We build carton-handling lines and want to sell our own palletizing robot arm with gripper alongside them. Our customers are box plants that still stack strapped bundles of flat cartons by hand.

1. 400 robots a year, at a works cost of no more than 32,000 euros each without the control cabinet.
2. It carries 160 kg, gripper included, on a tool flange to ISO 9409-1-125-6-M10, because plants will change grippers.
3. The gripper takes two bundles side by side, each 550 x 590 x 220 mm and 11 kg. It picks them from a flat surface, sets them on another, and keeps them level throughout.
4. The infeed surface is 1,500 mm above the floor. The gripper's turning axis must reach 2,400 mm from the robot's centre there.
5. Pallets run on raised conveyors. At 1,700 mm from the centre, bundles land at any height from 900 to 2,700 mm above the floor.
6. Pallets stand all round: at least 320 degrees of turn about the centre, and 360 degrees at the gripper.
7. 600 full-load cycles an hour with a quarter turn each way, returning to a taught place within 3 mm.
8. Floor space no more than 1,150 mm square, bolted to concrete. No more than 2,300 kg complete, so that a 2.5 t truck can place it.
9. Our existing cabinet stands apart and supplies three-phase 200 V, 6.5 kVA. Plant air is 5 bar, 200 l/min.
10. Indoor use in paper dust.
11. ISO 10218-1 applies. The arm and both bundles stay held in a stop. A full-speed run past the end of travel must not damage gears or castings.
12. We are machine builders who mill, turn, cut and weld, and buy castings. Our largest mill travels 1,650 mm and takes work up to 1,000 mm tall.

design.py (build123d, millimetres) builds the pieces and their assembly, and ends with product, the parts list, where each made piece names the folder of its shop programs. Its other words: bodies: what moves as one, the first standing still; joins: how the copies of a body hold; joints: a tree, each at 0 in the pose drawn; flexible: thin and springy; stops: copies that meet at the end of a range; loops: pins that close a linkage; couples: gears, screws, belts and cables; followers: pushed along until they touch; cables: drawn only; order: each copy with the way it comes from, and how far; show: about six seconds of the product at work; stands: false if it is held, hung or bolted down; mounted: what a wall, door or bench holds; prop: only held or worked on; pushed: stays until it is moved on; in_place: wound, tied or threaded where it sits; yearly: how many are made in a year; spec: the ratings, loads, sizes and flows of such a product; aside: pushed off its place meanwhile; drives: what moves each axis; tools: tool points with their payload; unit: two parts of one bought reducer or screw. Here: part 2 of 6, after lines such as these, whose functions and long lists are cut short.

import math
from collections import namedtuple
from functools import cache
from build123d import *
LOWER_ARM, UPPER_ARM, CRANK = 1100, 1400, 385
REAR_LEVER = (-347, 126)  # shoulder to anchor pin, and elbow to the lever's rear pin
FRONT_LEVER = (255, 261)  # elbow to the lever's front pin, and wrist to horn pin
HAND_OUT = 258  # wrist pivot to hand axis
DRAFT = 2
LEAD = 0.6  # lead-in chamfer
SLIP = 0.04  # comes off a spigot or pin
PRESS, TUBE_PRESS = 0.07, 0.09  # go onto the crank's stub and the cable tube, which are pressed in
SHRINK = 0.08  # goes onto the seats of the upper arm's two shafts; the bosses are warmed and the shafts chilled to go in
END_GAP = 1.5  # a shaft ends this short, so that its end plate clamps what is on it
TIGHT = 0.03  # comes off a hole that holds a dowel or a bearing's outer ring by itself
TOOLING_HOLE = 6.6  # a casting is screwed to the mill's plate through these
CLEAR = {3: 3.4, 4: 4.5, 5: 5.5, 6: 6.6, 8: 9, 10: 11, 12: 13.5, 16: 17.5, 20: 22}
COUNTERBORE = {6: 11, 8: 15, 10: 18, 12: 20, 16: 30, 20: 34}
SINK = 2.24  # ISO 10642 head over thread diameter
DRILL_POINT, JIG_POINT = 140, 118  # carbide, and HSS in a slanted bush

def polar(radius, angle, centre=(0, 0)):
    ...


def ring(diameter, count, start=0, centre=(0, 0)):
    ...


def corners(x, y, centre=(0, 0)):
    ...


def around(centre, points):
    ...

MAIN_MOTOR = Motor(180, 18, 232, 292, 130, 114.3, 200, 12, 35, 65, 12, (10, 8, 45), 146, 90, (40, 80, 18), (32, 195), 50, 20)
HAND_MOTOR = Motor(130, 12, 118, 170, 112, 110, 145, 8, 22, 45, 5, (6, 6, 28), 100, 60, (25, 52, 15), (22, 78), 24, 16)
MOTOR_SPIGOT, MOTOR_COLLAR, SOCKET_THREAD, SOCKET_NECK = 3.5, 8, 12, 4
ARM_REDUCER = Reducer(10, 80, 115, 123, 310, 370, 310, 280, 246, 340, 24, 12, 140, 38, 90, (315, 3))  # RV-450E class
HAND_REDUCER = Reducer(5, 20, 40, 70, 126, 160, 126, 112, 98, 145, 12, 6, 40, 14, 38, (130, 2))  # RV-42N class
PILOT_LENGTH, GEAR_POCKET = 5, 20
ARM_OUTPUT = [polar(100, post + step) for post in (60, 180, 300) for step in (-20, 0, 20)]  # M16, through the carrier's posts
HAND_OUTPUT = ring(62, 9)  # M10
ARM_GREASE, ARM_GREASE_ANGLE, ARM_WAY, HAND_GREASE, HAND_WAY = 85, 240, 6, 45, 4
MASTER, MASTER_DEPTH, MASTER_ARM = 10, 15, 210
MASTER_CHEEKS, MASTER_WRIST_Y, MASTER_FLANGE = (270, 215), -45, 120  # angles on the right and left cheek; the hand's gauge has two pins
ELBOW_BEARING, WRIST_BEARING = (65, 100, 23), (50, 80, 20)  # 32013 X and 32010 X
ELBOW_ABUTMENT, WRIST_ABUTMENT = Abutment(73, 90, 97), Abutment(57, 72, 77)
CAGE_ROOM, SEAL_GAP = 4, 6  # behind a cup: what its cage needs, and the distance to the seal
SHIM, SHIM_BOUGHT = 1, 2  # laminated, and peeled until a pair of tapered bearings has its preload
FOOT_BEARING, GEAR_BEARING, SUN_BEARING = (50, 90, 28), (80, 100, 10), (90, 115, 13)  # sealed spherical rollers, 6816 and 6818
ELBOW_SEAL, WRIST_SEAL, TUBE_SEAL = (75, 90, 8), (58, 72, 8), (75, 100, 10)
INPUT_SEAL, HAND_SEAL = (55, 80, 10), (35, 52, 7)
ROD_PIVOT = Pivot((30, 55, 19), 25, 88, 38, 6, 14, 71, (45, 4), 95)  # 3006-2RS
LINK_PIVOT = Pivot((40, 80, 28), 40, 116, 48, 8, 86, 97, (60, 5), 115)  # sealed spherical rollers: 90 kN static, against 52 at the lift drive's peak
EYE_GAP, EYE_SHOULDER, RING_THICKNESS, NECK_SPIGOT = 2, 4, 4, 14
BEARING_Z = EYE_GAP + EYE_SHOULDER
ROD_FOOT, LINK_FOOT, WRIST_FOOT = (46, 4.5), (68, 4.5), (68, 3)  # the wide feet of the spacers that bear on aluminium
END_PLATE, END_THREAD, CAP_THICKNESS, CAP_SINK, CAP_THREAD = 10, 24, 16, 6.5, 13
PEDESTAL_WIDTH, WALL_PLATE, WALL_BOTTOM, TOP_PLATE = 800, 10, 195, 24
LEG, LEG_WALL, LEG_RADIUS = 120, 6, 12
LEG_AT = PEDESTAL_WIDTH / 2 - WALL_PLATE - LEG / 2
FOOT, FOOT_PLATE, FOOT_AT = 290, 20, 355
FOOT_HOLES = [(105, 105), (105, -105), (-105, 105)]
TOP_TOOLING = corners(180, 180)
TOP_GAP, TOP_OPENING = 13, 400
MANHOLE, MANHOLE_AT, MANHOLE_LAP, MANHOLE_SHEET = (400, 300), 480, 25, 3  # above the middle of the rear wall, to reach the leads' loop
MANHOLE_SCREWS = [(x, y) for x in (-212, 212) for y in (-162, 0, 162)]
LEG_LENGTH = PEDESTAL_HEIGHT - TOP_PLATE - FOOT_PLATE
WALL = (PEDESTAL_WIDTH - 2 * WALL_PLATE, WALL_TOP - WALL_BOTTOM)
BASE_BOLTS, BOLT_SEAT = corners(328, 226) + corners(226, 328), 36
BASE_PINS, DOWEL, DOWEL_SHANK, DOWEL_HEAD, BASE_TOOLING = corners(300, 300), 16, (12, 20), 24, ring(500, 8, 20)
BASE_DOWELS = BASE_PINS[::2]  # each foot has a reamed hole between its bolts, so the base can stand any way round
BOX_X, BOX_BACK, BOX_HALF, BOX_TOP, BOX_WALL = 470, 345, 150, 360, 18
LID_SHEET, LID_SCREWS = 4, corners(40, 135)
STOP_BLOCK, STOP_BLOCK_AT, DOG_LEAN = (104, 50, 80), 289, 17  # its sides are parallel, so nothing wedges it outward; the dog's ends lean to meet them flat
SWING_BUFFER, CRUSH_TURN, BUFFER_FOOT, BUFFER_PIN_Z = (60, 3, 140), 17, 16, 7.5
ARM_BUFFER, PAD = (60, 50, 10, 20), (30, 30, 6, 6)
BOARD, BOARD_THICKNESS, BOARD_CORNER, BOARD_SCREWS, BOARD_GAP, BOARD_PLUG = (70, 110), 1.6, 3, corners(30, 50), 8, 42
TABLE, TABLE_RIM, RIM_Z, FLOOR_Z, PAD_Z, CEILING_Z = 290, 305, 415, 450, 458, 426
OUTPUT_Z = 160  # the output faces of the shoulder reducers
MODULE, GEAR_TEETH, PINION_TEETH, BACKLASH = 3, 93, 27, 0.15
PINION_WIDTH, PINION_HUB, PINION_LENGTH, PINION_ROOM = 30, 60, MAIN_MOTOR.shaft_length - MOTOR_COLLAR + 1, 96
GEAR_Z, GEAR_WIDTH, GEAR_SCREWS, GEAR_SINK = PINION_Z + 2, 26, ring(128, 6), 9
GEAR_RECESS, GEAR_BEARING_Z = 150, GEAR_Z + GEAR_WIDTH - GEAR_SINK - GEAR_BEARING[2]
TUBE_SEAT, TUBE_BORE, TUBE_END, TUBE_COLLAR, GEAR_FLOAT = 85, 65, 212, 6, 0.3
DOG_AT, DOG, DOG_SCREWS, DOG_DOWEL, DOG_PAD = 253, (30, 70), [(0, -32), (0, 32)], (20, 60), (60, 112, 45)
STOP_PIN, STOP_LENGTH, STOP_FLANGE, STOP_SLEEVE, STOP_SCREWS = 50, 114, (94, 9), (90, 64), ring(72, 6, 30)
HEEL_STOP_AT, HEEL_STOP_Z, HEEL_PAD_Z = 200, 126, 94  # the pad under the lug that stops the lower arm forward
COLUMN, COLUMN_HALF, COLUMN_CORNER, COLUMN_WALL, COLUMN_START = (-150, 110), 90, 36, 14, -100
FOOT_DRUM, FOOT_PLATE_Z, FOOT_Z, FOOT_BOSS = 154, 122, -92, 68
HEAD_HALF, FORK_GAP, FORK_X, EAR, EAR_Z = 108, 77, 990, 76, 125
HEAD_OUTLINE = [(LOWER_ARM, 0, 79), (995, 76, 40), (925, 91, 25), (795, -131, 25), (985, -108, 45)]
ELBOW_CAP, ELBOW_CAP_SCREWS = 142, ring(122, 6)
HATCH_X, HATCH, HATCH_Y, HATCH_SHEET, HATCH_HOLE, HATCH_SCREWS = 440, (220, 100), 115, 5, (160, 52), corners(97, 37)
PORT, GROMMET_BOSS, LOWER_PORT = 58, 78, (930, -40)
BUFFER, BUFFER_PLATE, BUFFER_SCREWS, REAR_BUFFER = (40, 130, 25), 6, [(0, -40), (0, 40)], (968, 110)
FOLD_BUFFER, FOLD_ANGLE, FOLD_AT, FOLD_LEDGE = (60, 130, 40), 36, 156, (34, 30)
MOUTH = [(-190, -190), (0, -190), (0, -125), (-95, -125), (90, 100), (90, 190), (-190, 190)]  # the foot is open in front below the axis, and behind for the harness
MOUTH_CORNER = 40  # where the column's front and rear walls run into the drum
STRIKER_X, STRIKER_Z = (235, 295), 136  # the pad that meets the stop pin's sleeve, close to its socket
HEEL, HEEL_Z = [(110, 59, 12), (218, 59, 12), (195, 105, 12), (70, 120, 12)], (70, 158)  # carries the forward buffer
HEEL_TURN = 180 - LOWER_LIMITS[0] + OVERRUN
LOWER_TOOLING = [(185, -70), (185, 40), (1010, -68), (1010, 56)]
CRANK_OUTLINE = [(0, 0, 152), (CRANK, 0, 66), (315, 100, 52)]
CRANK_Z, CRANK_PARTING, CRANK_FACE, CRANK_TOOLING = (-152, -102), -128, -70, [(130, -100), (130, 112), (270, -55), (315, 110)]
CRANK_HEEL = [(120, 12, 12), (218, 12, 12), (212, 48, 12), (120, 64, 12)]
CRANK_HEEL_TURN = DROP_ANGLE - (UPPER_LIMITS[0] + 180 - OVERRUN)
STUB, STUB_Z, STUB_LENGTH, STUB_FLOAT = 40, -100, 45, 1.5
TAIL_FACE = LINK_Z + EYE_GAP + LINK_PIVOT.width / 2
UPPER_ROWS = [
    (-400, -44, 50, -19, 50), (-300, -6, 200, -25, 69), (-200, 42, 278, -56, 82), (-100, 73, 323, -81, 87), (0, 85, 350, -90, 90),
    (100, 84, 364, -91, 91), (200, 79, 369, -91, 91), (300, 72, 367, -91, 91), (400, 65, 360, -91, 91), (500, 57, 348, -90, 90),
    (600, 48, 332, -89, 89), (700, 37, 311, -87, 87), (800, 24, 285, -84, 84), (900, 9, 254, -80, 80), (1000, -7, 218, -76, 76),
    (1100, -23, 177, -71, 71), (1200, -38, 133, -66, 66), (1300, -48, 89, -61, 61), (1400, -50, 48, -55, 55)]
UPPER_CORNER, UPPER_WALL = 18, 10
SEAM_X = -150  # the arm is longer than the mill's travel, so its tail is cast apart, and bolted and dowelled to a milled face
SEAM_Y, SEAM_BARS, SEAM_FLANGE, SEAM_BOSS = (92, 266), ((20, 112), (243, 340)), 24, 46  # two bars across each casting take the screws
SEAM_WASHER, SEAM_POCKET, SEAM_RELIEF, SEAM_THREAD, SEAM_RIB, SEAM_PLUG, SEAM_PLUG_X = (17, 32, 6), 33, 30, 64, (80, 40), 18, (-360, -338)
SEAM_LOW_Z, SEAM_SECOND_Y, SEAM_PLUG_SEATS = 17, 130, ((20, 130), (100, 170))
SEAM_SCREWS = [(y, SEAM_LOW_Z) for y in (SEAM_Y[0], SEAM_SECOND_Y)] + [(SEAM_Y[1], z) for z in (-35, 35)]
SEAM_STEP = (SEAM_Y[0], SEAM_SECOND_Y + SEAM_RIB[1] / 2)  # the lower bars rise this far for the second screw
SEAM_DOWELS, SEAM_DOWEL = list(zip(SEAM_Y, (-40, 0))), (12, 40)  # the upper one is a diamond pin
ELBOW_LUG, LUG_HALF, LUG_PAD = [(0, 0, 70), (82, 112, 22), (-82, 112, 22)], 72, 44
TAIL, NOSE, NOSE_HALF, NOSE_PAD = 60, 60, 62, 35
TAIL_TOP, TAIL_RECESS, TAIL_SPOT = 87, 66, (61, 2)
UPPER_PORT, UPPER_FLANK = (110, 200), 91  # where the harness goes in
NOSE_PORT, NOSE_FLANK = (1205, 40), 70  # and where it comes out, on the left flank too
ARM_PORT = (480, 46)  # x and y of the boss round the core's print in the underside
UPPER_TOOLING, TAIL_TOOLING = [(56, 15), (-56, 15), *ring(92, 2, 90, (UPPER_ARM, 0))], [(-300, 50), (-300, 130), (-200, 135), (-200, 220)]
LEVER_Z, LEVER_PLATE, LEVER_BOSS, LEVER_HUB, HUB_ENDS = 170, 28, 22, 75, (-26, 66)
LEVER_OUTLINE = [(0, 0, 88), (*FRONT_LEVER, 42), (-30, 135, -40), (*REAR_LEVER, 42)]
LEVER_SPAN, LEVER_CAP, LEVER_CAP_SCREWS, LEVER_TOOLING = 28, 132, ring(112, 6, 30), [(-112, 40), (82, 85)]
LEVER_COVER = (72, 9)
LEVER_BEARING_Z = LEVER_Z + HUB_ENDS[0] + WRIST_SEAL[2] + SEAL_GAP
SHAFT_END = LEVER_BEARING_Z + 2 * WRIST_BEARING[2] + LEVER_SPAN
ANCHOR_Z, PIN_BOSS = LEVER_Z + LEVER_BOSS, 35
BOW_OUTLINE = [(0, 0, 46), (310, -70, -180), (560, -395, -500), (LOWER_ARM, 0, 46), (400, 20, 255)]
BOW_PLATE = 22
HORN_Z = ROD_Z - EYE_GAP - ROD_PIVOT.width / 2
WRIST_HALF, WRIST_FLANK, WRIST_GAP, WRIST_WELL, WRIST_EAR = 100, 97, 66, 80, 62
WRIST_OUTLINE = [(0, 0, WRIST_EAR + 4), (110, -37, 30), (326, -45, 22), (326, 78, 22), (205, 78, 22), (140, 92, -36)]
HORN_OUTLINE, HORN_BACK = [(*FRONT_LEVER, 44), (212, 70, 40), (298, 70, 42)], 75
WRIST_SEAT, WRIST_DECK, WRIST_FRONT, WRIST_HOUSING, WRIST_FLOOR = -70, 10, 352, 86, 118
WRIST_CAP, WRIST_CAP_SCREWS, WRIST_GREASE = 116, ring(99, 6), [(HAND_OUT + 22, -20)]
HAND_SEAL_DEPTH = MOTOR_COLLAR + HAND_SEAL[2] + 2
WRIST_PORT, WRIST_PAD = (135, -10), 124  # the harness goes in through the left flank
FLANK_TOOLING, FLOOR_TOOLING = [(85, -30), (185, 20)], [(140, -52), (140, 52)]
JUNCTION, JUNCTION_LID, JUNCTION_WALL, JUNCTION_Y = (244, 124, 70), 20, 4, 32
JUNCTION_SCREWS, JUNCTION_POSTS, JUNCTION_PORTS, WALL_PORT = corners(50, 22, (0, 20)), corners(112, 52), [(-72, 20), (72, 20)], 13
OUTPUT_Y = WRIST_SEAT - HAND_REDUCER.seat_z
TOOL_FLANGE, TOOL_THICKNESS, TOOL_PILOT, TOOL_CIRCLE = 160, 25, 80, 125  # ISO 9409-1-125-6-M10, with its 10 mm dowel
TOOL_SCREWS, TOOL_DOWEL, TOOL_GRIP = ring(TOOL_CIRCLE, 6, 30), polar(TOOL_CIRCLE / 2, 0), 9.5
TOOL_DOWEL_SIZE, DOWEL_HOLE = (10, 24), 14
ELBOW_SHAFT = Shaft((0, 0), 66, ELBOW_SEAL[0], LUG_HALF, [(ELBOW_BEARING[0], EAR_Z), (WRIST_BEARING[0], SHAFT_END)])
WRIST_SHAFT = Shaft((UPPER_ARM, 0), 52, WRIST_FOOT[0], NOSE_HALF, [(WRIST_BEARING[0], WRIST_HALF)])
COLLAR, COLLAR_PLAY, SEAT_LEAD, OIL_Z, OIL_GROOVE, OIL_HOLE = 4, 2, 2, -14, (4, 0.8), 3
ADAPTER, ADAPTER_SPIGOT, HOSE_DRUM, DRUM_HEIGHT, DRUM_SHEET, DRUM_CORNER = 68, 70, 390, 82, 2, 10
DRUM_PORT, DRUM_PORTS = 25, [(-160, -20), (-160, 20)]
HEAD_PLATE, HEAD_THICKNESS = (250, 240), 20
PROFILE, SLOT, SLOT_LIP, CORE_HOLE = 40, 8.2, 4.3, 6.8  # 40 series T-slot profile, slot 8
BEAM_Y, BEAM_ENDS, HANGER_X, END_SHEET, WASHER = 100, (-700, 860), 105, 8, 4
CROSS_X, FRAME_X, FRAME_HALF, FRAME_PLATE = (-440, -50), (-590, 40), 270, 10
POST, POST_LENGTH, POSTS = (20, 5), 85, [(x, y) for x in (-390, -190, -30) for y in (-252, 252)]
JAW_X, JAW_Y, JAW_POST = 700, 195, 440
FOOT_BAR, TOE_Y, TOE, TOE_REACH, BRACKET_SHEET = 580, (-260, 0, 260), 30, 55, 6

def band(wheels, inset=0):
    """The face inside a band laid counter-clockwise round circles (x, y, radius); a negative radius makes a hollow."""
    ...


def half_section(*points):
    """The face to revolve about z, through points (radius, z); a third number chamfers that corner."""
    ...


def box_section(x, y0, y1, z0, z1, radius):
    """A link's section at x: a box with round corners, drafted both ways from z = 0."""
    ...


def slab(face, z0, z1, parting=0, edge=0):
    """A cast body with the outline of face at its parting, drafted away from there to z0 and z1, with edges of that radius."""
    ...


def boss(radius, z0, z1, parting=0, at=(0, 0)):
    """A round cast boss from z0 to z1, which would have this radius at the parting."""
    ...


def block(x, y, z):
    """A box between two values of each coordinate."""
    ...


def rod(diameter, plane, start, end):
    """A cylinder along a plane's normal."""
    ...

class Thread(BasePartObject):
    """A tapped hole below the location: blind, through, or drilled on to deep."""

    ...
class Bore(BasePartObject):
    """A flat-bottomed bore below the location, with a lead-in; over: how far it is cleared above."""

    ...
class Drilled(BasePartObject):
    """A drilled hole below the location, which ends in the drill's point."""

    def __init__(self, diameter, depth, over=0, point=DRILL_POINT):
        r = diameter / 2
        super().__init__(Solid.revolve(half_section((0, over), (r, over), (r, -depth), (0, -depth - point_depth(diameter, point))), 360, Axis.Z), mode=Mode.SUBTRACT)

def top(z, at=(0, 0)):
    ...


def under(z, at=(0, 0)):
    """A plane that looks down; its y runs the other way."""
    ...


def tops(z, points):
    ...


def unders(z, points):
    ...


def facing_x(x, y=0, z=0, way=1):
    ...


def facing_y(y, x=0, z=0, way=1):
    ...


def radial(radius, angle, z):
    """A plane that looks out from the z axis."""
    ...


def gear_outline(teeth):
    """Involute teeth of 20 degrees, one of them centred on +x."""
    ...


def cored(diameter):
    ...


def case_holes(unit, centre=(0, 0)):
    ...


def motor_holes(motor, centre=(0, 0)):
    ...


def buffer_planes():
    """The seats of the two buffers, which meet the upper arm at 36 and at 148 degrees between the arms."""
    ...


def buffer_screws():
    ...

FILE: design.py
def heel_plane():
    """The seat of the forward buffer, on the heel's drafted face."""
    y = HEEL[0][1] - HEEL[0][2] + (HEEL_STOP_Z - HEEL_Z[0]) * math.tan(math.radians(DRAFT))
    return Plane(Rot(0, 0, HEEL_TURN) * Pos(HEEL_STOP_AT, y, HEEL_STOP_Z) * Rot(90 - DRAFT, 0, 0))


FOOT_NIPPLE_Z = (OUTPUT_Z + FOOT_PLATE_Z) / 2
FOOT_NIPPLE = radial(FOOT_DRUM - (FOOT_NIPPLE_Z - 6) * math.tan(math.radians(DRAFT)), ARM_GREASE_ANGLE, FOOT_NIPPLE_Z)
CRANK_NIPPLE = radial(CRANK_OUTLINE[0][2], ARM_GREASE_ANGLE, CRANK_PARTING)
MASTER_HEEL, MASTER_CRANK = polar(MASTER_ARM, MASTER_CHEEKS[0] - 90), polar(MASTER_ARM, MASTER_CHEEKS[1] - 180)


def grease_depth(nipple, way):
    """From a nipple on a rim to just past the way that it feeds, at this radius."""
    return round(math.hypot(nipple.origin.X, nipple.origin.Y) - way + 1)


def lower_arm_outside(stock=0):
    with BuildPart() as arm:
        extrude(box_section(COLUMN_START, *COLUMN, -COLUMN_HALF, COLUMN_HALF, COLUMN_CORNER), FORK_X - 60 - COLUMN_START)
        add(slab(band(HEAD_OUTLINE), -HEAD_HALF, HEAD_HALF, edge=16))
        add(boss(EAR, -EAR_Z - stock, EAR_Z + stock, at=(LOWER_ARM, 0)))
        add(boss(FOOT_DRUM, 0, OUTPUT_Z + stock))
        add(boss(FOOT_BOSS, FOOT_Z - stock, 0))
        with BuildSketch(facing_y(HATCH_Y, HATCH_X)):
            RectangleRounded(HATCH[0] + 4, HATCH[1] + 4, 12)
        extrude(amount=-12)
        add(slab(band([(x, COLUMN[1] - 22.2, 22) for x in STRIKER_X]), 0, STRIKER_Z))
        add(Rot(0, 0, HEEL_TURN) * slab(band(HEEL), *HEEL_Z, HEEL_Z[0]))
    return arm.part


def lower_arm_core():
    """The hollow of the column, open at the foot and in the fork, with its prints."""
    front, rear, half = COLUMN[0] + COLUMN_WALL, COLUMN[1] - COLUMN_WALL, COLUMN_HALF - COLUMN_WALL
    with BuildPart() as core:
        extrude(box_section(COLUMN_START - 160, front, rear, -half, half, COLUMN_CORNER - COLUMN_WALL), FORK_X - COLUMN_START + 170)
        add(block((FORK_X, LOWER_ARM + 130), (-180, 150), (-FORK_GAP, FORK_GAP)))
        add(block((REAR_BUFFER[0] - BUFFER[0] / 2 - 4, FORK_X), (REAR_BUFFER[1], 150), (-FORK_GAP, FORK_GAP)))  # forms the rear buffer's seat flat
        fold, (reach, deep), across = buffer_planes()[0], FOLD_LEDGE, (-FORK_GAP - 1, FORK_GAP + 1)
        add(fold * block((-reach, reach + 26), (-FORK_GAP, FORK_GAP), (0, deep)))  # and the front buffer's
        add([fold * block((-reach, reach), across, (-deep, 0)), block((REAR_BUFFER[0] - BUFFER[0] / 2, FORK_X), (REAR_BUFFER[1] - 26, REAR_BUFFER[1]), across)], mode=Mode.SUBTRACT)
        with BuildPart():
            with BuildSketch(top(-half + 8)):
                Polygon(*MOUTH, align=None)
            mouth = extrude(amount=2 * half - 10)
            fillet([e for e in mouth.edges().filter_by(Axis.Y).group_by(Axis.Z)[-1] if e.center().X > COLUMN_START], MOUTH_CORNER)
        add(boss(FOOT_DRUM - 22, half - 10, FOOT_PLATE_Z, half - 10))
        add(boss(FOOT_BOSS - 4, -half - 4, FOOT_Z + FOOT_BEARING[2] + 6, -half - 4), mode=Mode.SUBTRACT)
        add(rod(cored(FOOT_BEARING[1]), top(0), FOOT_Z - 40, 0))
        add(rod(cored(ELBOW_SEAL[1]), top(0, (LOWER_ARM, 0)), -EAR_Z - 40, EAR_Z + 40))
        with BuildSketch(facing_y(rear - 10, HATCH_X)):
            SlotOverall(*HATCH_HOLE)
        extrude(amount=50)
        add(rod(PORT, under(-HEAD_HALF, LOWER_PORT), -50, 20))
    return core.part


def make_lower_arm():
    with BuildPart() as arm:
        add(lower_arm_outside())
        add(lower_arm_core(), mode=Mode.SUBTRACT)
        with tops(OUTPUT_Z, [(0, 0)]):
            Bore(ARM_REDUCER.pilot, PILOT_LENGTH + 1)
        with tops(OUTPUT_Z, ARM_OUTPUT):
            Thread(16, OUTPUT_Z - FOOT_PLATE_Z, through=True)
        with unders(FOOT_Z, [(0, 0)]):
            Bore(FOOT_BEARING[1] - TIGHT, FOOT_BEARING[2])
        for faces, z in ((tops, EAR_Z), (unders, -EAR_Z)):
            with faces(z, [(LOWER_ARM, 0)]):
                Bore(ELBOW_BEARING[1], ELBOW_BEARING[2])
                Bore(ELBOW_SEAL[1], EAR_Z, 0)
            with faces(z, around((LOWER_ARM, 0), ELBOW_CAP_SCREWS)):
                Thread(6, CAP_THREAD)
        with tops(HEAD_HALF, LOWER_TOOLING):
            Drilled(TOOLING_HOLE, 2 * HEAD_HALF)
        with Locations(*[facing_y(HATCH_Y, HATCH_X + x, z) for x, z in HATCH_SCREWS]):
            Thread(6, 12)
        with Locations(*buffer_screws()):
            Thread(8, 16)
        with Locations(heel_plane()):
            Thread(ARM_BUFFER[2], ARM_BUFFER[3] + 3)
        with tops(HEEL_Z[1], [MASTER_HEEL]):
            Drilled(MASTER, MASTER_DEPTH)
        with tops(OUTPUT_Z, [polar(ARM_GREASE, ARM_GREASE_ANGLE)]):
            Drilled(ARM_WAY, OUTPUT_Z - FOOT_NIPPLE_Z)
        with Locations(FOOT_NIPPLE):
            Thread(8, 12, deep=grease_depth(FOOT_NIPPLE, ARM_GREASE))
    return arm.part


def crank_casting(stock=0):
    with BuildPart() as crank:
        add(slab(band(CRANK_OUTLINE), *CRANK_Z, CRANK_PARTING, edge=6))
        add(Rot(0, 0, CRANK_HEEL_TURN) * slab(band(CRANK_HEEL), *CRANK_Z, CRANK_PARTING, edge=6))
        add(boss(136, -OUTPUT_Z - stock, CRANK_PARTING, CRANK_PARTING))
        add(boss(FOOT_BOSS - 28, CRANK_PARTING, STUB_Z + stock, CRANK_PARTING))
        add(boss(54, CRANK_FACE - LINK_PIVOT.grip - stock, CRANK_FACE + stock, CRANK_PARTING, (CRANK, 0)))
    return crank.part


def make_crank():
    with BuildPart() as crank:
        add(crank_casting())
        with unders(-OUTPUT_Z, [(0, 0)]):
            Bore(ARM_REDUCER.pilot, PILOT_LENGTH + 1)
        with unders(-OUTPUT_Z, ARM_OUTPUT):
            Thread(16, 31)
        with tops(STUB_Z, [(0, 0)]):
            Bore(STUB, OUTPUT_Z + STUB_Z)
        with tops(CRANK_FACE, [(CRANK, 0)]):
            Bore(LINK_PIVOT.bearing[0], LINK_PIVOT.grip)
        with tops(CRANK_Z[1], CRANK_TOOLING):
            Drilled(TOOLING_HOLE, CRANK_Z[1] - CRANK_Z[0])
        with unders(CRANK_Z[0], [MASTER_CRANK]):
            Drilled(MASTER, MASTER_DEPTH)
        with unders(-OUTPUT_Z, [polar(ARM_GREASE, ARM_GREASE_ANGLE)]):
            Drilled(ARM_WAY, OUTPUT_Z + CRANK_PARTING)
        with Locations(CRANK_NIPPLE):
            Thread(8, 12, deep=grease_depth(CRANK_NIPPLE, ARM_GREASE))
    return crank.part


@cache
def upper_arm_skin():
    with BuildPart() as skin:
        loft([box_section(*row, UPPER_CORNER) for row in UPPER_ROWS])
    return skin.part


@cache
def upper_arm_hollow():
    """A second, smaller loft, from the tail's boss to the nose."""
    sections = []
    for before, (x, y0, y1, z0, z1), after in zip(UPPER_ROWS, UPPER_ROWS[1:], UPPER_ROWS[2:]):
        wall = [UPPER_WALL * math.hypot(1, (after[k] - before[k]) / (after[0] - before[0])) for k in range(1, 5)]
        sections.append(box_section(x, y0 + wall[0], y1 - wall[1], z0 + wall[2], z1 - wall[3], UPPER_CORNER - UPPER_WALL + 2))
    with BuildPart() as hollow:
        loft(sections)
    return hollow.part


def seam_planes(points, way, x=SEAM_X):
    """Planes on the joint of arm and tail, which look this way along the arm."""
    return [facing_x(x, y, z, way) for y, z in points]


ARM_PORT_FACE = facing_y(ARM_PORT[1], ARM_PORT[0], way=-1)


def upper_arm_outside(stock=0):
    with BuildPart() as arm:
        add(upper_arm_skin())
        split(bisect_by=Plane.YZ.offset(SEAM_X - stock))
        add(slab(band(ELBOW_LUG), 2 - LUG_HALF, LUG_HALF - 2))
        add(boss(LUG_PAD + 2, -LUG_HALF - stock, LUG_HALF + stock))
        add(boss(NOSE, 2 - NOSE_HALF, NOSE_HALF - 2, at=(UPPER_ARM, 0)))
        add(boss(NOSE_PAD + 2, -NOSE_HALF - stock, NOSE_HALF + stock, at=(UPPER_ARM, 0)))
        add(rod(GROMMET_BOSS, ARM_PORT_FACE, -26, 0))
        add(boss(GROMMET_BOSS / 2 + 2, -NOSE_FLANK, UPPER_WALL - NOSE_FLANK, at=NOSE_PORT))
    return arm.part


def upper_arm_core():
    with BuildPart() as core:
        add(upper_arm_hollow())
        add(slab(band([(0, 72, 24), (62, 116, 20), (-62, 116, 20)]), 12 - LUG_HALF, LUG_HALF - 12))
        with BuildSketch(Plane.YZ.offset(UPPER_ARM - 110)):
            with Locations((8, 0)):
                RectangleRounded(78, 88, 16)
        extrude(amount=58)
        add(block((FOLD_AT - 40, FOLD_AT + 40), (60, 110), (-100, 100)), mode=Mode.SUBTRACT)  # thicker where the front buffer meets it
        add([block((SEAM_X - 10, SEAM_X + SEAM_BOSS), y, (-100, 100)) for y in SEAM_BARS], mode=Mode.SUBTRACT)
        add([block((SEAM_X, SEAM_X + SEAM_RIB[0]), (y - SEAM_RIB[1] / 2, y + SEAM_RIB[1] / 2), (-100, 100)) for y in SEAM_Y], mode=Mode.SUBTRACT)
        add(block((SEAM_X - 10, SEAM_X + SEAM_RIB[0]), SEAM_STEP, (SEAM_LOW_Z - SEAM_RIB[1] / 2, SEAM_LOW_Z + SEAM_RIB[1] / 2)), mode=Mode.SUBTRACT)
        add(rod(PORT, ARM_PORT_FACE, -45, 20))
        add([rod(PORT, under(-flank, at), -30, 20) for flank, at in ((UPPER_FLANK, UPPER_PORT), (NOSE_FLANK, NOSE_PORT))])
    return core.part


def make_upper_arm():
    with BuildPart() as arm:
        add(upper_arm_outside())
        add(upper_arm_core(), mode=Mode.SUBTRACT)
        for pin in (ELBOW_SHAFT, WRIST_SHAFT):
            with unders(-pin.half, [pin.at]):
                Bore(pin.collar + COLLAR_PLAY, COLLAR, 0)
            with Locations(top(pin.half, pin.at), under(COLLAR - pin.half, pin.at)):
                Bore(pin.seat, pin.half + 1)
        with Locations(*seam_planes(SEAM_SCREWS, -1)):
            Thread(16, SEAM_THREAD)
            Drilled(CLEAR[16], SEAM_RELIEF, point=JIG_POINT)
        with Locations(*seam_planes(SEAM_DOWELS, -1)):
            Drilled(SEAM_DOWEL[0] - TIGHT, SEAM_DOWEL[1] / 2 + 2)
        with tops(LUG_HALF, UPPER_TOOLING):
            Drilled(TOOLING_HOLE, 2 * LUG_HALF)
    return arm.part


def tail_outside(stock=0):
    with BuildPart() as tail:
        add(upper_arm_skin())
        split(bisect_by=Plane.YZ.offset(SEAM_X + stock), keep=Keep.BOTTOM)
        add(boss(TAIL, TAIL_FACE - stock, TAIL_TOP, at=(-CRANK, 0)))
        add(boss(TAIL_RECESS / 2, TAIL_FACE + LINK_PIVOT.grip + TAIL_SPOT[1], TAIL_TOP + 1, TAIL_TOP + 1, (-CRANK, 0)), mode=Mode.SUBTRACT)
    return tail.part


def tail_core():
    with BuildPart() as core:
        add(upper_arm_hollow())
        split(bisect_by=Plane.YZ.offset(SEAM_X + 90), keep=Keep.BOTTOM)
        with BuildSketch(top(-12)):
            Polygon((-290, 10), (-290, 170), (-345, 95), (-335, 40), (-325, 5), align=None)
        extrude(amount=60)
        add(block((-205, -160), (20, 76), (-100, 100)), mode=Mode.SUBTRACT)  # thicker where the rear buffer meets it
        add([block((x, SEAM_X + 10), y, (-100, 100)) for x, y in zip((SEAM_X - SEAM_FLANGE - 8, -CRANK), SEAM_BARS)], mode=Mode.SUBTRACT)
        add(block((SEAM_X - SEAM_FLANGE - 8, SEAM_X + 10), SEAM_STEP, (-100, 100)), mode=Mode.SUBTRACT)
        add([block((-CRANK, x + SEAM_PLUG + 6), y, (-100, 100)) for x, y in zip(SEAM_PLUG_X, SEAM_PLUG_SEATS)], mode=Mode.SUBTRACT)  # the lower plugs' seats
    return core.part


def make_tail():
    with BuildPart() as tail:
        add(tail_outside())
        add(tail_core(), mode=Mode.SUBTRACT)
        add(rod(TAIL_SPOT[0], top(TAIL_FACE + LINK_PIVOT.grip, (-CRANK, 0)), 0, TAIL_SPOT[1] + 1), mode=Mode.SUBTRACT)
        with Locations(under(TAIL_FACE, (-CRANK, 0))):
            Bore(LINK_PIVOT.bearing[0], LINK_PIVOT.grip)
        with Locations(*seam_planes(SEAM_SCREWS, -1, SEAM_X - SEAM_FLANGE)):
            Bore(SEAM_POCKET, 0, 0, CRANK + SEAM_X)
            Drilled(CLEAR[16], SEAM_FLANGE)
        with Locations(*seam_planes(SEAM_DOWELS, 1)):
            Drilled(SEAM_DOWEL[0], SEAM_DOWEL[1] / 2 + 2)
        with tops(90, TAIL_TOOLING):
            Drilled(TOOLING_HOLE, 160)
    return tail.part


def lever_casting(stock=0):
    with BuildPart() as lever:
        add(slab(band(LEVER_OUTLINE), -LEVER_PLATE / 2, LEVER_PLATE / 2, edge=4))
        add(boss(LEVER_HUB, HUB_ENDS[0], HUB_ENDS[1] + stock))
        add(boss(PIN_BOSS, -LEVER_BOSS, LEVER_BOSS + stock, at=REAR_LEVER))
        add(boss(PIN_BOSS, -LEVER_BOSS - stock, LEVER_BOSS, at=FRONT_LEVER))
    return lever.part


def make_lever():
    with BuildPart() as lever:
        add(lever_casting())
        with tops(HUB_ENDS[1], [(0, 0)]):
            Bore(WRIST_BEARING[1], LEVER_Z + HUB_ENDS[1] - LEVER_BEARING_Z)
            Bore(WRIST_SEAL[1], HUB_ENDS[1] - HUB_ENDS[0], 0)
        with tops(HUB_ENDS[1], LEVER_CAP_SCREWS):
            Thread(6, CAP_THREAD)
        with Locations(top(LEVER_BOSS, REAR_LEVER), under(-LEVER_BOSS, FRONT_LEVER)):
            Bore(ROD_PIVOT.bearing[0], ROD_PIVOT.grip)
            Thread(12, 2 * LEVER_BOSS, through=True)
        with tops(LEVER_PLATE / 2, LEVER_TOOLING):
            Drilled(TOOLING_HOLE, LEVER_PLATE)
    return lever.part


def ring_holes(pivot, centre=(0, 0)):
    return ring(pivot.circle, 4, 45, centre)


def seat_bearing(pivot, at=(0, 0)):
    """In an eye that lies about z = 0: the bearing's seat on its shoulder, and the threads for its ring."""
    with tops(pivot.width / 2, [at]):
        Bore(pivot.bearing[1], pivot.width - EYE_SHOULDER)
        Bore(pivot.bearing[1] - 7, pivot.width, 0)
    with tops(pivot.width / 2, ring_holes(pivot, at)):
        Thread(5, 10)


def bow_casting(stock=0):
    back = -ROD_PIVOT.width / 2
    with BuildPart() as bow:
        add(slab(band(BOW_OUTLINE), back, back + BOW_PLATE, edge=3))
        add([boss(ROD_PIVOT.eye / 2 - 1, 0, -back + stock, at=(x, 0)) for x in (0, LOWER_ARM)])
    return bow.part

def make_bow():
    """The levelling link beside the lower arm, bent to clear the shoulder."""
    with BuildPart() as bow:
        add(bow_casting())
        for x in (0, LOWER_ARM):
            seat_bearing(ROD_PIVOT, (x, 0))
    return bow.part


def eye_casting(pivot, stock=0):
    """An eye with a neck along x that is spigoted into its tube, and welded in a jig that holds both bores."""
    r, (tube, wall) = pivot.eye / 2, pivot.tube
    with BuildPart() as eye:
        add(boss(r, -pivot.width / 2, pivot.width / 2 + stock))
        add(slab(band([(0, 0, r - 3), (pivot.neck - 28, 0, tube / 2 - 8)]), 3 - pivot.width / 2, pivot.width / 2 - 3))
        spigot, end = tube / 2 - wall - 1, pivot.neck + NECK_SPIGOT
        neck = half_section((0, r), (pivot.width / 2 - 4, r), (tube / 2, pivot.neck - 8), (tube / 2, pivot.neck - 0.3), (spigot, pivot.neck), (spigot - 1, end), (0, end + 1))
        revolve(Rot(0, 90, 0) * neck, Axis.X)
    return eye.part


def make_eye(pivot):
    with BuildPart() as eye:
        add(eye_casting(pivot))
        seat_bearing(pivot)
    return eye.part


def make_rod_eye():
    return make_eye(ROD_PIVOT)


def make_link_eye():
    return make_eye(LINK_PIVOT)


def deck_planes(y, points, way=1):
    """Planes on the wrist that look up or down its hand axis."""
    return [facing_y(y, HAND_OUT + x, z, way) for x, z in points]


def wrist_outside(stock=0):
    with BuildPart() as wrist:
        add(slab(band(WRIST_OUTLINE), -WRIST_FLANK, WRIST_FLANK, edge=8))
        add(boss(WRIST_EAR, -WRIST_HALF - stock, WRIST_HALF + stock))
        add(rod(2 * WRIST_HOUSING, facing_y(WRIST_SEAT - stock, HAND_OUT), 0, 15))
        with BuildSketch(facing_x(WRIST_FRONT, JUNCTION_Y + 20)):
            RectangleRounded(76, 168, 10)
        extrude(amount=-10)
    return wrist.part


def wrist_core(stock=0):
    """The fork, the motor's well and the reducer's room, with their prints."""
    with BuildPart() as core:
        add(block((-110, WRIST_FLOOR), (-110, 150), (-WRIST_GAP, WRIST_GAP)))
        with BuildSketch(Plane.XZ.offset(-150)):
            with Locations(((WRIST_FRONT - 18 + 90) / 2, 0)):
                RectangleRounded(WRIST_FRONT - 18 - 90, 2 * WRIST_WELL, 10)
        extrude(amount=150 - WRIST_SEAT - 20)
        add(rod(2 * WRIST_HOUSING, facing_y(WRIST_SEAT, HAND_OUT), 0, WRIST_DECK - WRIST_SEAT - 4), mode=Mode.SUBTRACT)
        with BuildSketch(facing_y(WRIST_DECK + stock, HAND_OUT)):  # the motor's pad
            RectangleRounded(WRIST_PAD, WRIST_PAD, 10)
        extrude(amount=-12, mode=Mode.SUBTRACT)
        add(block((HAND_OUT + 20, WRIST_FRONT), (WRIST_SEAT, WRIST_DECK - 4), (-WRIST_HALF, WRIST_HALF)), mode=Mode.SUBTRACT)
        step = OUTPUT_Y + HAND_REDUCER.top
        room = half_section((0, WRIST_SEAT - 40), (cored(HAND_REDUCER.spigot) / 2, WRIST_SEAT - 40), (cored(HAND_REDUCER.spigot) / 2, step - 2), (54, step - 2), (52, WRIST_DECK - 22, 4),
                            (cored(HAND_SEAL[1]) / 2, WRIST_DECK - 22), (cored(HAND_SEAL[1]) / 2, WRIST_DECK + 10), (0, WRIST_DECK + 10))
        revolve(facing_y(0, HAND_OUT) * room, Axis((HAND_OUT, 0, 0), (0, 1, 0)))
        add(rod(cored(WRIST_SEAL[1]), top(0), -WRIST_HALF - 35, WRIST_HALF + 35))
        add(rod(PORT, under(-WRIST_FLANK, WRIST_PORT), -35, 20))
    return core.part


def horn(stock=0):
    with BuildPart() as arm:
        add(slab(band(HORN_OUTLINE), WRIST_WELL + 1, WRIST_FLANK + 1, WRIST_WELL + 1))
        add(boss(PIN_BOSS + 2, HORN_BACK, HORN_Z + stock, HORN_BACK, FRONT_LEVER))
    return arm.part


def wrist_casting(stock=0):
    with BuildPart() as wrist:
        add(wrist_outside(stock))
        add(wrist_core(stock), mode=Mode.SUBTRACT)
        add(horn(stock))
    return wrist.part


def make_wrist():
    with BuildPart() as wrist:
        add(wrist_casting())
        for faces, z in ((tops, WRIST_HALF), (unders, -WRIST_HALF)):
            with faces(z, [(0, 0)]):
                Bore(WRIST_BEARING[1], WRIST_BEARING[2])
                Bore(WRIST_SEAL[1], WRIST_HALF, 0)
            with faces(z, WRIST_CAP_SCREWS):
                Thread(6, CAP_THREAD)
        with tops(HORN_Z, [FRONT_LEVER]):
            Bore(ROD_PIVOT.bearing[0], ROD_PIVOT.grip)
            Thread(12, HORN_Z - HORN_BACK, through=True)
        with Locations(*deck_planes(WRIST_SEAT, [(0, 0)], -1)):
            Bore(HAND_REDUCER.spigot, HAND_REDUCER.top - HAND_REDUCER.seat_z + 2)
        with Locations(*deck_planes(WRIST_SEAT, case_holes(HAND_REDUCER), -1)):
            Thread(6, 17)
        with Locations(*deck_planes(WRIST_DECK, [(0, 0)])):
            Bore(HAND_MOTOR.spigot, MOTOR_SPIGOT + 0.5)
            Bore(HAND_SEAL[1], HAND_SEAL_DEPTH, 0)
        with Locations(*deck_planes(WRIST_DECK, motor_holes(HAND_MOTOR))):
            Thread(8, 16)
        with Locations(*[facing_x(WRIST_FRONT, JUNCTION_Y + y, z) for z, y in JUNCTION_SCREWS]):
            Thread(5, 11)
        with Locations(*[facing_x(WRIST_FRONT, JUNCTION_Y + y, z) for z, y in JUNCTION_PORTS]):
            Drilled(WALL_PORT, 28)
        with unders(-WRIST_FLANK, WRIST_GREASE):
            Thread(8, 12, deep=55)
        with unders(-WRIST_FLANK, [(HAND_OUT, MASTER_WRIST_Y)]):
            Drilled(MASTER, MASTER_DEPTH)
        with tops(WRIST_HALF, FLANK_TOOLING):
            Drilled(TOOLING_HOLE, 2 * WRIST_HALF)
        with Locations(*[facing_y(WRIST_DECK, x, z) for x, z in FLOOR_TOOLING]):
            Drilled(TOOLING_HOLE, WRIST_DECK - WRIST_SEAT)
    return wrist.part


# ---------------------------------------------------------------- Turned pieces
def turned(*points):
    with BuildPart() as piece:
        revolve(half_section(*points), Axis.Z)
    return piece.part


def nose(land, abutment, length, shim=0):
    """The end of a seal's land, stepped down to clear a tapered bearing's cage; the step leads the seal's lip on."""
    step = length + shim - CAGE_ROOM
    return [(land / 2, step - 1), (abutment.shaft / 2, step), (abutment.shaft / 2, length, 0.3)]


def spacer(bore, outside, length, foot=None, abutment=None):
    inside = bore / 2 + 0.05
    below = [(foot[0] / 2, 0, LEAD), (foot[0] / 2, foot[1], LEAD), (outside / 2, foot[1])] if foot else [(outside / 2, 0, LEAD)]
    above = nose(outside, abutment, length, SHIM) if abutment else [(outside / 2, length, 0.3 if foot else LEAD)]
    return turned((inside, 0, 0.3), *below, *above, (inside, length, 0.3))


def make_elbow_spacer():
    return spacer(ELBOW_BEARING[0], ELBOW_SEAL[0], EAR_Z - ELBOW_BEARING[2] - SHIM - LUG_HALF, abutment=ELBOW_ABUTMENT)


def make_wrist_spacer():
    return spacer(WRIST_BEARING[0], WRIST_SEAL[0], WRIST_HALF - WRIST_BEARING[2] - SHIM - NOSE_HALF, WRIST_FOOT, WRIST_ABUTMENT)


def make_cone_spacer():
    return spacer(WRIST_BEARING[0], WRIST_SEAL[0], LEVER_SPAN - SHIM)


def make_tail_washer():
    bore, outside, thickness = SEAM_WASHER
    return turned((bore / 2, 0, 0.3), (outside / 2, 0, 0.3), (outside / 2, thickness, LEAD), (bore / 2, thickness, LEAD))


def make_rod_spacer():
    return spacer(ROD_PIVOT.bearing[0], ROD_PIVOT.collar, BEARING_Z, ROD_FOOT)


def make_link_spacer():
    return spacer(LINK_PIVOT.bearing[0], LINK_PIVOT.collar, BEARING_Z, LINK_FOOT)


def make_lever_spacer():
    """Runs in the elbow's seal and in the lever's."""
    inside, length = WRIST_BEARING[0] / 2 + 0.05, LEVER_BEARING_Z - EAR_Z
    step = CAP_THICKNESS + 1
    return turned((inside, 0, LEAD), (ELBOW_SEAL[0] / 2, 0, LEAD), (ELBOW_SEAL[0] / 2, step, LEAD), (WRIST_SEAL[0] / 2, step),
                  *nose(WRIST_SEAL[0], WRIST_ABUTMENT, length), (inside, length, 0.3))


def shaft_blank(pin):
    """From the left: journal, collar, the seat that is shrunk in, and the right journals."""
    (left, end), seat, z = pin.steps[0], (pin.seat + SHRINK) / 2, pin.half - 1
    points = [(0, END_GAP - end), ((left - SLIP) / 2, END_GAP - end, 1), ((left - SLIP) / 2, -pin.half), (pin.collar / 2, -pin.half, 0.3), (pin.collar / 2, COLLAR - pin.half, 0.3),
              (seat, COLLAR - pin.half), (seat, z - SEAT_LEAD)]
    for diameter, end in pin.steps:
        points += [((diameter - SLIP) / 2, z), ((diameter - SLIP) / 2, end - END_GAP, 1)]
        z = end - END_GAP
    return turned(*points, (0, z))


def oil_way(pin):
    """How deep the left end is drilled, and the mouth of the cross hole in the oil groove."""
    return pin.steps[0][1] - END_GAP + OIL_Z + OIL_HOLE, facing_x(pin.seat / 2, 0, OIL_Z)


def make_shaft(pin):
    (deep, mouth), (width, depth), r = oil_way(pin), OIL_GROOVE, pin.seat / 2
    with BuildPart() as piece:
        add(shaft_blank(pin))
        revolve(half_section(*[(x, OIL_Z + z) for x, z in corners(depth, width / 2, (r, 0))]), Axis.Z, mode=Mode.SUBTRACT)
        with tops(pin.steps[-1][1] - END_GAP, [(0, 0)]):
            Thread(12, END_THREAD)
        with unders(END_GAP - pin.steps[0][1], [(0, 0)]):
            Thread(12, END_THREAD, deep=deep)
        with Locations(mouth):
            Drilled(OIL_HOLE, r)
    return piece.part


def make_elbow_shaft():
    return make_shaft(ELBOW_SHAFT)


def make_wrist_shaft():
    return make_shaft(WRIST_SHAFT)


def make_link_pin():
    """Headed; its end is tapped for the end plate's screw."""
    r, head, neck, end = (LINK_PIVOT.bearing[0] - SLIP) / 2, LINK_PIVOT.collar / 2, -BEARING_Z - LINK_PIVOT.bearing[2], LINK_PIVOT.grip - END_GAP
    with BuildPart() as piece:
        revolve(half_section((0, neck - LINK_PIVOT.head), (head, neck - LINK_PIVOT.head, 1), (head, neck, 0.3), (r, neck), (r, end, 1), (0, end)), Axis.Z)
        with tops(end, [(0, 0)]):
            Thread(12, END_THREAD)
    return piece.part


def make_rod_pin():
    """Its screw goes through it, and clamps the bearing's inner ring and the spacer; z = 0 is the face that it is sunk into."""
    r, collar, hole = (ROD_PIVOT.bearing[0] - SLIP) / 2, ROD_PIVOT.collar / 2, CLEAR[12] / 2
    sunk, neck = ROD_PIVOT.grip - 1, BEARING_Z + ROD_PIVOT.bearing[2]
    return turned((hole, -sunk), (r, -sunk, LEAD), (r, neck), (collar, neck, 0.3), (collar, neck + ROD_PIVOT.head, 1), (hole, neck + ROD_PIVOT.head))


def sunk_disc(diameter, thickness):
    """A disc on z = 0 for one countersunk M12 screw."""
    sink, hole = SINK * 12 / 2, CLEAR[12] / 2
    return turned((hole, 0), (diameter / 2, 0, LEAD), (diameter / 2, thickness, 1), (sink, thickness), (hole, thickness - sink + hole))


def make_end_plate():
    return sunk_disc(WRIST_ABUTMENT.shaft, END_PLATE)


def make_elbow_end_plate():
    return sunk_disc(ELBOW_ABUTMENT.shaft, END_PLATE)


BUFFER_PIN = facing_x(SWING_BUFFER[0] / 2, 0, BUFFER_PIN_Z)
FOOT_PIN, FOOT_THREAD = BUFFER_PIN.offset(-SWING_BUFFER[1] - 0.2), (5, 11)


def make_buffer_foot():
    """Stays on its lug, and centres a crush tube."""
    with BuildPart() as foot:
        add(sunk_disc(2 * FOOT_PIN.origin.X, BUFFER_FOOT))
        with Locations(FOOT_PIN):
            Thread(*FOOT_THREAD)
    return foot.part


def eye_ring(pivot):
    """Holds a bearing's outer ring on its shoulder."""
    fit, outside = (pivot.bearing[1] - SLIP) / 2, pivot.circle / 2 + 6.5
    reach = pivot.width - EYE_SHOULDER - pivot.bearing[2]
    with BuildPart() as piece:
        revolve(half_section((fit - 3.5, -reach), (fit, -reach, 0.4), (fit, 0), (outside, 0), (outside, RING_THICKNESS, 1), (fit - 3.5, RING_THICKNESS, 0.4)), Axis.Z)
        with tops(RING_THICKNESS, ring_holes(pivot)):
            Drilled(CLEAR[5], RING_THICKNESS)
    return piece.part


def make_rod_ring():
    return eye_ring(ROD_PIVOT)


def make_link_ring():
    return eye_ring(LINK_PIVOT)


def cap(diameter, bore, spigot, inside, screws):
    """A bearing cap on z = 0, spigoted into its bore; inside is its profile from the crown back to the spigot."""
    fit = (bore - SLIP) / 2
    with BuildPart() as piece:
        revolve(half_section((fit, -spigot, LEAD), (fit, 0), (diameter / 2, 0), (diameter / 2, CAP_THICKNESS, 2), *inside), Axis.Z)
        with tops(CAP_THICKNESS, screws):
            Bore(COUNTERBORE[6], CAP_SINK, 0)
            Drilled(CLEAR[6], CAP_THICKNESS)
    return piece.part


def closed(abutment, spigot):
    """The inside of a blind cap: it clears the end plate and the bearing's cage."""
    return [(0, CAP_THICKNESS), (0, END_PLATE + END_GAP), (abutment.cage / 2, END_PLATE + END_GAP), (abutment.cage / 2, -spigot)]


def make_elbow_cap():
    return cap(ELBOW_CAP, ELBOW_BEARING[1], 3, closed(ELBOW_ABUTMENT, 3), ELBOW_CAP_SCREWS)


def make_seal_cap():
    seat, floor, room = ELBOW_SEAL[1] / 2, CAP_THICKNESS - ELBOW_SEAL[2], ELBOW_ABUTMENT.cage / 2
    return cap(ELBOW_CAP, ELBOW_BEARING[1], 3, [(seat, CAP_THICKNESS, LEAD), (seat, floor), (seat - 3, floor), (seat - 3, 2), (room, 2), (room, -3)], ELBOW_CAP_SCREWS)


def make_wrist_cap():
    return cap(WRIST_CAP, WRIST_BEARING[1], 3, closed(WRIST_ABUTMENT, 3), WRIST_CAP_SCREWS)


def make_lever_cap():
    """Holds the outer cup; the cover in its middle comes out to reach the end screw."""
    spigot, seat, floor = LEVER_Z + HUB_ENDS[1] - SHAFT_END, LEVER_COVER[0] / 2, CAP_THICKNESS - LEVER_COVER[1]
    ledge, room = [(seat - 1, floor), (seat - 1, floor - 3)], WRIST_ABUTMENT.housing / 2
    return cap(LEVER_CAP, WRIST_BEARING[1], spigot, [(seat, CAP_THICKNESS, LEAD), (seat, floor), *ledge, (room, floor - 3), (room, -spigot)], LEVER_CAP_SCREWS)


def make_crank_stub():
    """Carries the lower arm's left wall. The bearing floats on it, since each reducer locates its own link"""
    seat, collar, journal = (STUB + PRESS) / 2, WRIST_SEAL[0] / 2, (FOOT_BEARING[0] - SLIP) / 2
    step, end = FOOT_Z - STUB_Z - STUB_FLOAT, FOOT_Z - STUB_Z + FOOT_BEARING[2] + STUB_FLOAT
    return turned((0, -STUB_LENGTH), (seat, -STUB_LENGTH, 1), (seat, 0), (collar, 0, 0.3), (collar, step, 0.3), (journal, step), (journal, end, 1), (0, end))


def make_stop_pin():
    r, (flange, thickness) = (STOP_PIN - SLIP) / 2, STOP_FLANGE
    with BuildPart() as pin:
        revolve(half_section((0, -STOP_LENGTH), (r, -STOP_LENGTH, 2), (r, 0), (flange / 2, 0), (flange / 2, thickness, 1), (0, thickness)), Axis.Z)
        with tops(thickness, STOP_SCREWS):
            CounterSinkHole(CLEAR[8] / 2, SINK * 8 / 2, thickness, 90)
    return pin.part


def make_cable_tube():
    """Guards the harness in the swing axis and keeps the grease in"""
    seat, journal, stem, collar = (TUBE_SEAT + TUBE_PRESS) / 2, (GEAR_BEARING[0] - SLIP) / 2, TUBE_SEAL[0] / 2, TUBE_SEAT / 2 + 4.5
    shoulder, below, end = GEAR_BEARING_Z + GEAR_BEARING[2] + GEAR_FLOAT - PAD_Z, GEAR_BEARING_Z - 2 - PAD_Z, TUBE_END - PAD_Z
    return turned((TUBE_BORE / 2, end, 1), (stem, end, 1), (stem, below), (journal, below, LEAD), (journal, shoulder), (seat, shoulder, LEAD), (seat, 0),
                  (collar, 0), (collar, TUBE_COLLAR, 1), (TUBE_BORE / 2, TUBE_COLLAR, 2))


def centre_gear_blank():
    tip, seat, floor = MODULE * (GEAR_TEETH + 2) / 2, (GEAR_BEARING[1] - TIGHT) / 2, GEAR_WIDTH - GEAR_SINK
    return turned((seat, 0, LEAD), (tip, 0), (tip, GEAR_WIDTH), (GEAR_RECESS / 2, GEAR_WIDTH, LEAD), (GEAR_RECESS / 2, floor), (seat, floor, LEAD))


def make_centre_gear():
    with BuildPart() as gear:
        extrude(gear_outline(GEAR_TEETH), GEAR_WIDTH)
        with BuildPart(mode=Mode.SUBTRACT):
            add(rod(GEAR_RECESS + 10, top(0), 0, GEAR_WIDTH))
            add(centre_gear_blank(), mode=Mode.SUBTRACT)
        with tops(GEAR_WIDTH - GEAR_SINK, GEAR_SCREWS):
            Drilled(CLEAR[8], GEAR_WIDTH)
    return gear.part


def keyway_top(motor):
    """DIN 6885: the key lies five eighths in the shaft, with 0.3 of air above it."""
    return motor.shaft / 2 + motor.key[1] * 3 / 8 + 0.3


def pinion_blank():
    tip, bore = MODULE * (PINION_TEETH + 2) / 2, MAIN_MOTOR.shaft / 2
    return turned((bore, 0, LEAD), (tip, 0), (tip, PINION_WIDTH), (PINION_HUB / 2, PINION_WIDTH), (PINION_HUB / 2, PINION_LENGTH, 1), (bore, PINION_LENGTH, LEAD))


def make_swing_pinion():
    with BuildPart() as pinion:
        extrude(gear_outline(PINION_TEETH), PINION_WIDTH)
        revolve(half_section((0, 0), (PINION_HUB / 2, 0), (PINION_HUB / 2, PINION_LENGTH, 1), (0, PINION_LENGTH)), Axis.Z)
        with Locations(top(PINION_LENGTH), under(0)):
            Bore(MAIN_MOTOR.shaft, PINION_LENGTH / 2 + 1)
        add(block((0, keyway_top(MAIN_MOTOR)), (-MAIN_MOTOR.key[0] / 2, MAIN_MOTOR.key[0] / 2), (0, PINION_LENGTH)), mode=Mode.SUBTRACT)
    return pinion.part


FLANGE_DRAIN, FLANGE_MASTER = (radial(TOOL_FLANGE / 2, angle, -TOOL_THICKNESS / 2) for angle in (180, MASTER_FLANGE))


def make_tool_flange():
    socket, pilot = HAND_REDUCER.pilot / 2, TOOL_PILOT / 2
    with BuildPart() as flange:
        revolve(half_section((0, -PILOT_LENGTH - 0.5), (socket, -PILOT_LENGTH - 0.5), (socket, 0, LEAD), (TOOL_FLANGE / 2, 0, 1), (TOOL_FLANGE / 2, -TOOL_THICKNESS, 1),
                             (pilot, -TOOL_THICKNESS, LEAD), (pilot, -TOOL_GRIP), (0, -TOOL_GRIP)), Axis.Z)
        with tops(0, HAND_OUTPUT):
            Drilled(CLEAR[10], TOOL_GRIP)
        with unders(-TOOL_THICKNESS, TOOL_SCREWS):
            Thread(10, TOOL_THICKNESS, through=True)
        with unders(-TOOL_THICKNESS, [TOOL_DOWEL]):
            Drilled(TOOL_DOWEL_SIZE[0] - TIGHT, DOWEL_HOLE)
        with tops(0, [(-HAND_GREASE, 0)]):
            Drilled(HAND_WAY, TOOL_THICKNESS / 2)
        with Locations(FLANGE_DRAIN):
            Thread(8, 12, deep=grease_depth(FLANGE_DRAIN, HAND_GREASE))
        with Locations(FLANGE_MASTER):
            Drilled(MASTER, MASTER_DEPTH, point=JIG_POINT)
    return flange.part


def make_hand_adapter():
    pilot, bore = (TOOL_PILOT - SLIP) / 2, 25
    with BuildPart() as adapter:
        revolve(half_section((bore, PILOT_LENGTH - 1, LEAD), (pilot, PILOT_LENGTH - 1, LEAD), (pilot, 0), (TOOL_FLANGE / 2, 0, 1), (TOOL_FLANGE / 2, -ADAPTER, 1),
                             (ADAPTER_SPIGOT / 2, -ADAPTER), (ADAPTER_SPIGOT / 2, -ADAPTER - 10, 1), (bore, -ADAPTER - 10, LEAD)), Axis.Z)
        with tops(0, TOOL_SCREWS):
            Drilled(CLEAR[10], ADAPTER)
        with tops(0, [TOOL_DOWEL]):
            Drilled(TOOL_DOWEL_SIZE[0], DOWEL_HOLE)
    return adapter.part


def make_hose_drum():
    """The spun tray in which the hand's hose and cable coil as it turns."""
    with BuildPart() as drum:
        Cylinder(HOSE_DRUM / 2, DRUM_HEIGHT, align=(Align.CENTER, Align.CENTER, Align.MIN))
        fillet(drum.edges().sort_by(Axis.Z)[0], DRUM_CORNER + DRUM_SHEET)
        offset(amount=-DRUM_SHEET, openings=drum.faces().sort_by(Axis.Z)[-1])
        with BuildSketch():
            Circle(ADAPTER_SPIGOT / 2 + 0.25)
            with Locations(*TOOL_SCREWS):
                Circle(CLEAR[10] / 2)
            with Locations(*DRUM_PORTS):
                Circle(DRUM_PORT / 2)
        extrude(amount=DRUM_SHEET, mode=Mode.SUBTRACT)
    return drum.part


# ---------------------------------------------------------------- Sawn pieces
def tube(diameter, wall, length):
    with BuildPart() as piece:
        with BuildSketch():
            Circle(diameter / 2)
            Circle(diameter / 2 - wall, mode=Mode.SUBTRACT)
        extrude(amount=length)
    return piece.part


def make_link_tube():
    return tube(*LINK_PIVOT.tube, LOWER_ARM - 2 * LINK_PIVOT.neck)


def make_rod_tube():
    return tube(*ROD_PIVOT.tube, UPPER_ARM - 2 * ROD_PIVOT.neck)


def make_cup_post():
    return tube(*POST, POST_LENGTH)


def make_pedestal_leg():
    with BuildPart() as leg:
        with BuildSketch():
            RectangleRounded(LEG, LEG, LEG_RADIUS)
            RectangleRounded(LEG - 2 * LEG_WALL, LEG - 2 * LEG_WALL, LEG_RADIUS - LEG_WALL, mode=Mode.SUBTRACT)
        extrude(amount=LEG_LENGTH)
    return leg.part


def dog_half(x):
    """Half the dog's length at x: turned by its lean, an end lies on the stop block's side."""
    return (x * math.sin(math.radians(DOG_LEAN)) - STOP_BLOCK[1] / 2) / math.cos(math.radians(DOG_LEAN))


def make_swing_dog():
    with BuildPart() as dog:
        with BuildSketch(top(-DOG[1])):
            half = [(x, dog_half(DOG_AT + x)) for x in (DOG[0] / 2, -DOG[0] / 2)]
            Polygon(*half, *[(x, -y) for x, y in half[::-1]], align=None)
        extrude(amount=DOG[1])
        with tops(0, DOG_SCREWS):
            Drilled(CLEAR[16], DOG[1])
        with tops(0, [(0, 0)]):
            Drilled(DOG_DOWEL[0] - TIGHT, DOG[1])
    return dog.part


def make_stop_block():
    with BuildPart() as piece:
        with Locations((STOP_BLOCK_AT, 0)):
            Box(*STOP_BLOCK, align=(Align.CENTER, Align.CENTER, Align.MIN))
    return piece.part


def make_swing_buffer():
    with BuildPart() as piece:
        add(tube(*SWING_BUFFER))
        with Locations(BUFFER_PIN):
            Drilled(CLEAR[5], SWING_BUFFER[1] + 1)
    return piece.part


def make_toe():
    """A bar along x under the foot bar, with a pad on its end."""
    with BuildPart() as toe:
        add(block((-TOE_REACH, PROFILE / 2), (-TOE / 2, TOE / 2), (-TOE / 2, TOE / 2)))
        with unders(-TOE / 2, [(0, 0)]):
            CounterSinkHole(CLEAR[8] / 2, SINK * 8 / 2, TOE, 90)
        with Locations(facing_x(-TOE_REACH, way=-1)):
            Thread(PAD[2], PAD[3] + 3)
    return toe.part


def profile_section(cells):
    """The T-slot profile, one cell wide and so many high."""
    half, centres = PROFILE / 2, [(0, PROFILE * (k - (cells - 1) / 2)) for k in range(cells)]
    slot = [(half + 1, SLOT / 2), (half - SLOT_LIP, SLOT / 2), (half - SLOT_LIP, 10.2), (half - 6.5, 10.2), (half - 12.2, 4.5)]
    with BuildSketch() as section:
        RectangleRounded(PROFILE, cells * PROFILE, 3)
        for centre, turn in [(c, t) for c in centres for t in (0, 180)] + [(centres[-1], 90), (centres[0], 270)]:
            with Locations(Pos(*centre) * Rot(0, 0, turn)):
                Polygon(*slot, *[(x, -y) for x, y in slot[::-1]], align=None, mode=Mode.SUBTRACT)
        with Locations(*centres):
            Circle(CORE_HOLE / 2, mode=Mode.SUBTRACT)
        if cells == 2:
            room = [(4.5, -12.2), (14, -2.7), (14, 2.7), (4.5, 12.2)]
            Polygon(*room, *[(-x, -y) for x, y in room], align=None, mode=Mode.SUBTRACT)
    return section.sketch


def profile(cells, ends, cross_holes=(), tapped=False):
    """A length of profile along x, drilled from the top for M8 screws, and tapped M8 in its ends."""
    with BuildPart() as piece:
        extrude(Plane.YZ.offset(ends[0]) * profile_section(cells), ends[1] - ends[0], dir=(1, 0, 0))
        if cross_holes:
            with tops(cells * PROFILE / 2, [(x, 0) for x in cross_holes]):
                Drilled(CLEAR[8], cells * PROFILE)
        if tapped:
            with Locations(*[facing_x(x, 0, PROFILE * (k - (cells - 1) / 2), way) for x, way in zip(ends, (-1, 1)) for k in range(cells)]):
                Thread(8, END_THREAD, through=True)
    return piece.part


def make_beam():
    return profile(2, BEAM_ENDS, (-HANGER_X, HANGER_X), tapped=True)


def make_hanger_rail():
    return profile(1, (-HEAD_PLATE[1] / 2, HEAD_PLATE[1] / 2), (-BEAM_Y, BEAM_Y))


def make_cross_rail():
    return profile(1, (-FRAME_HALF, FRAME_HALF), (-BEAM_Y, BEAM_Y))


def make_jaw_post():
    return profile(1, (0, JAW_POST), tapped=True)


def make_foot_bar():
    return profile(1, (-FOOT_BAR / 2, FOOT_BAR / 2), (-JAW_Y, JAW_Y))


# ---------------------------------------------------------------- Plates and sheet
def plate(size, thickness, corner, holes=(), threads=(), windows=(), centre=(0, 0)):
    """A cut plate on z = 0. holes: (diameter, places); threads: (size, places); windows: (x0, x1, y0, y1)."""
    with BuildPart() as piece:
        with BuildSketch():
            with Locations(centre):
                RectangleRounded(*size, corner)
            for x0, x1, y0, y1 in windows:
                with Locations(((x0 + x1) / 2, (y0 + y1) / 2)):
                    RectangleRounded(x1 - x0, y1 - y0, 15, mode=Mode.SUBTRACT)
            for diameter, places in (*holes, *threads):
                with Locations(*places):
                    Circle(diameter / 2, mode=Mode.SUBTRACT)
        extrude(amount=thickness)
    return piece.part


def make_pedestal_foot():
    return plate((FOOT, FOOT), FOOT_PLATE, 10, [(24, FOOT_HOLES), (30, [(LEG_AT - FOOT_AT,) * 2])])


def make_pedestal_wall():
    return plate(WALL, WALL_PLATE, 1)


def make_hatch_wall():
    x, y = (side / 2 for side in MANHOLE)
    return plate(WALL, WALL_PLATE, 1, threads=[(6, around((0, MANHOLE_AT), MANHOLE_SCREWS))], windows=[(-x, x, MANHOLE_AT - y, MANHOLE_AT + y)])


def make_pedestal_hatch():
    return plate([side + 2 * MANHOLE_LAP for side in MANHOLE], MANHOLE_SHEET, 15, [(CLEAR[6], MANHOLE_SCREWS)])


def make_pedestal_top():
    """The welded pedestal fits on no mill, so its top is milled first, and lies clamped on a flat table while each leg gets its 6 mm fillet all round"""
    return plate((PEDESTAL_WIDTH,) * 2, TOP_PLATE, 10, [(DOWEL_SHANK[0] - TIGHT, BASE_DOWELS), (TOOLING_HOLE, TOP_TOOLING), (TOP_OPENING, [(0, 0)])], [(20, BASE_BOLTS)])


def make_box_lid():
    return plate((BOX_X - BOX_BACK, 2 * BOX_HALF), LID_SHEET, 14, [(CLEAR[6], LID_SCREWS)], [(3, BOARD_SCREWS)])
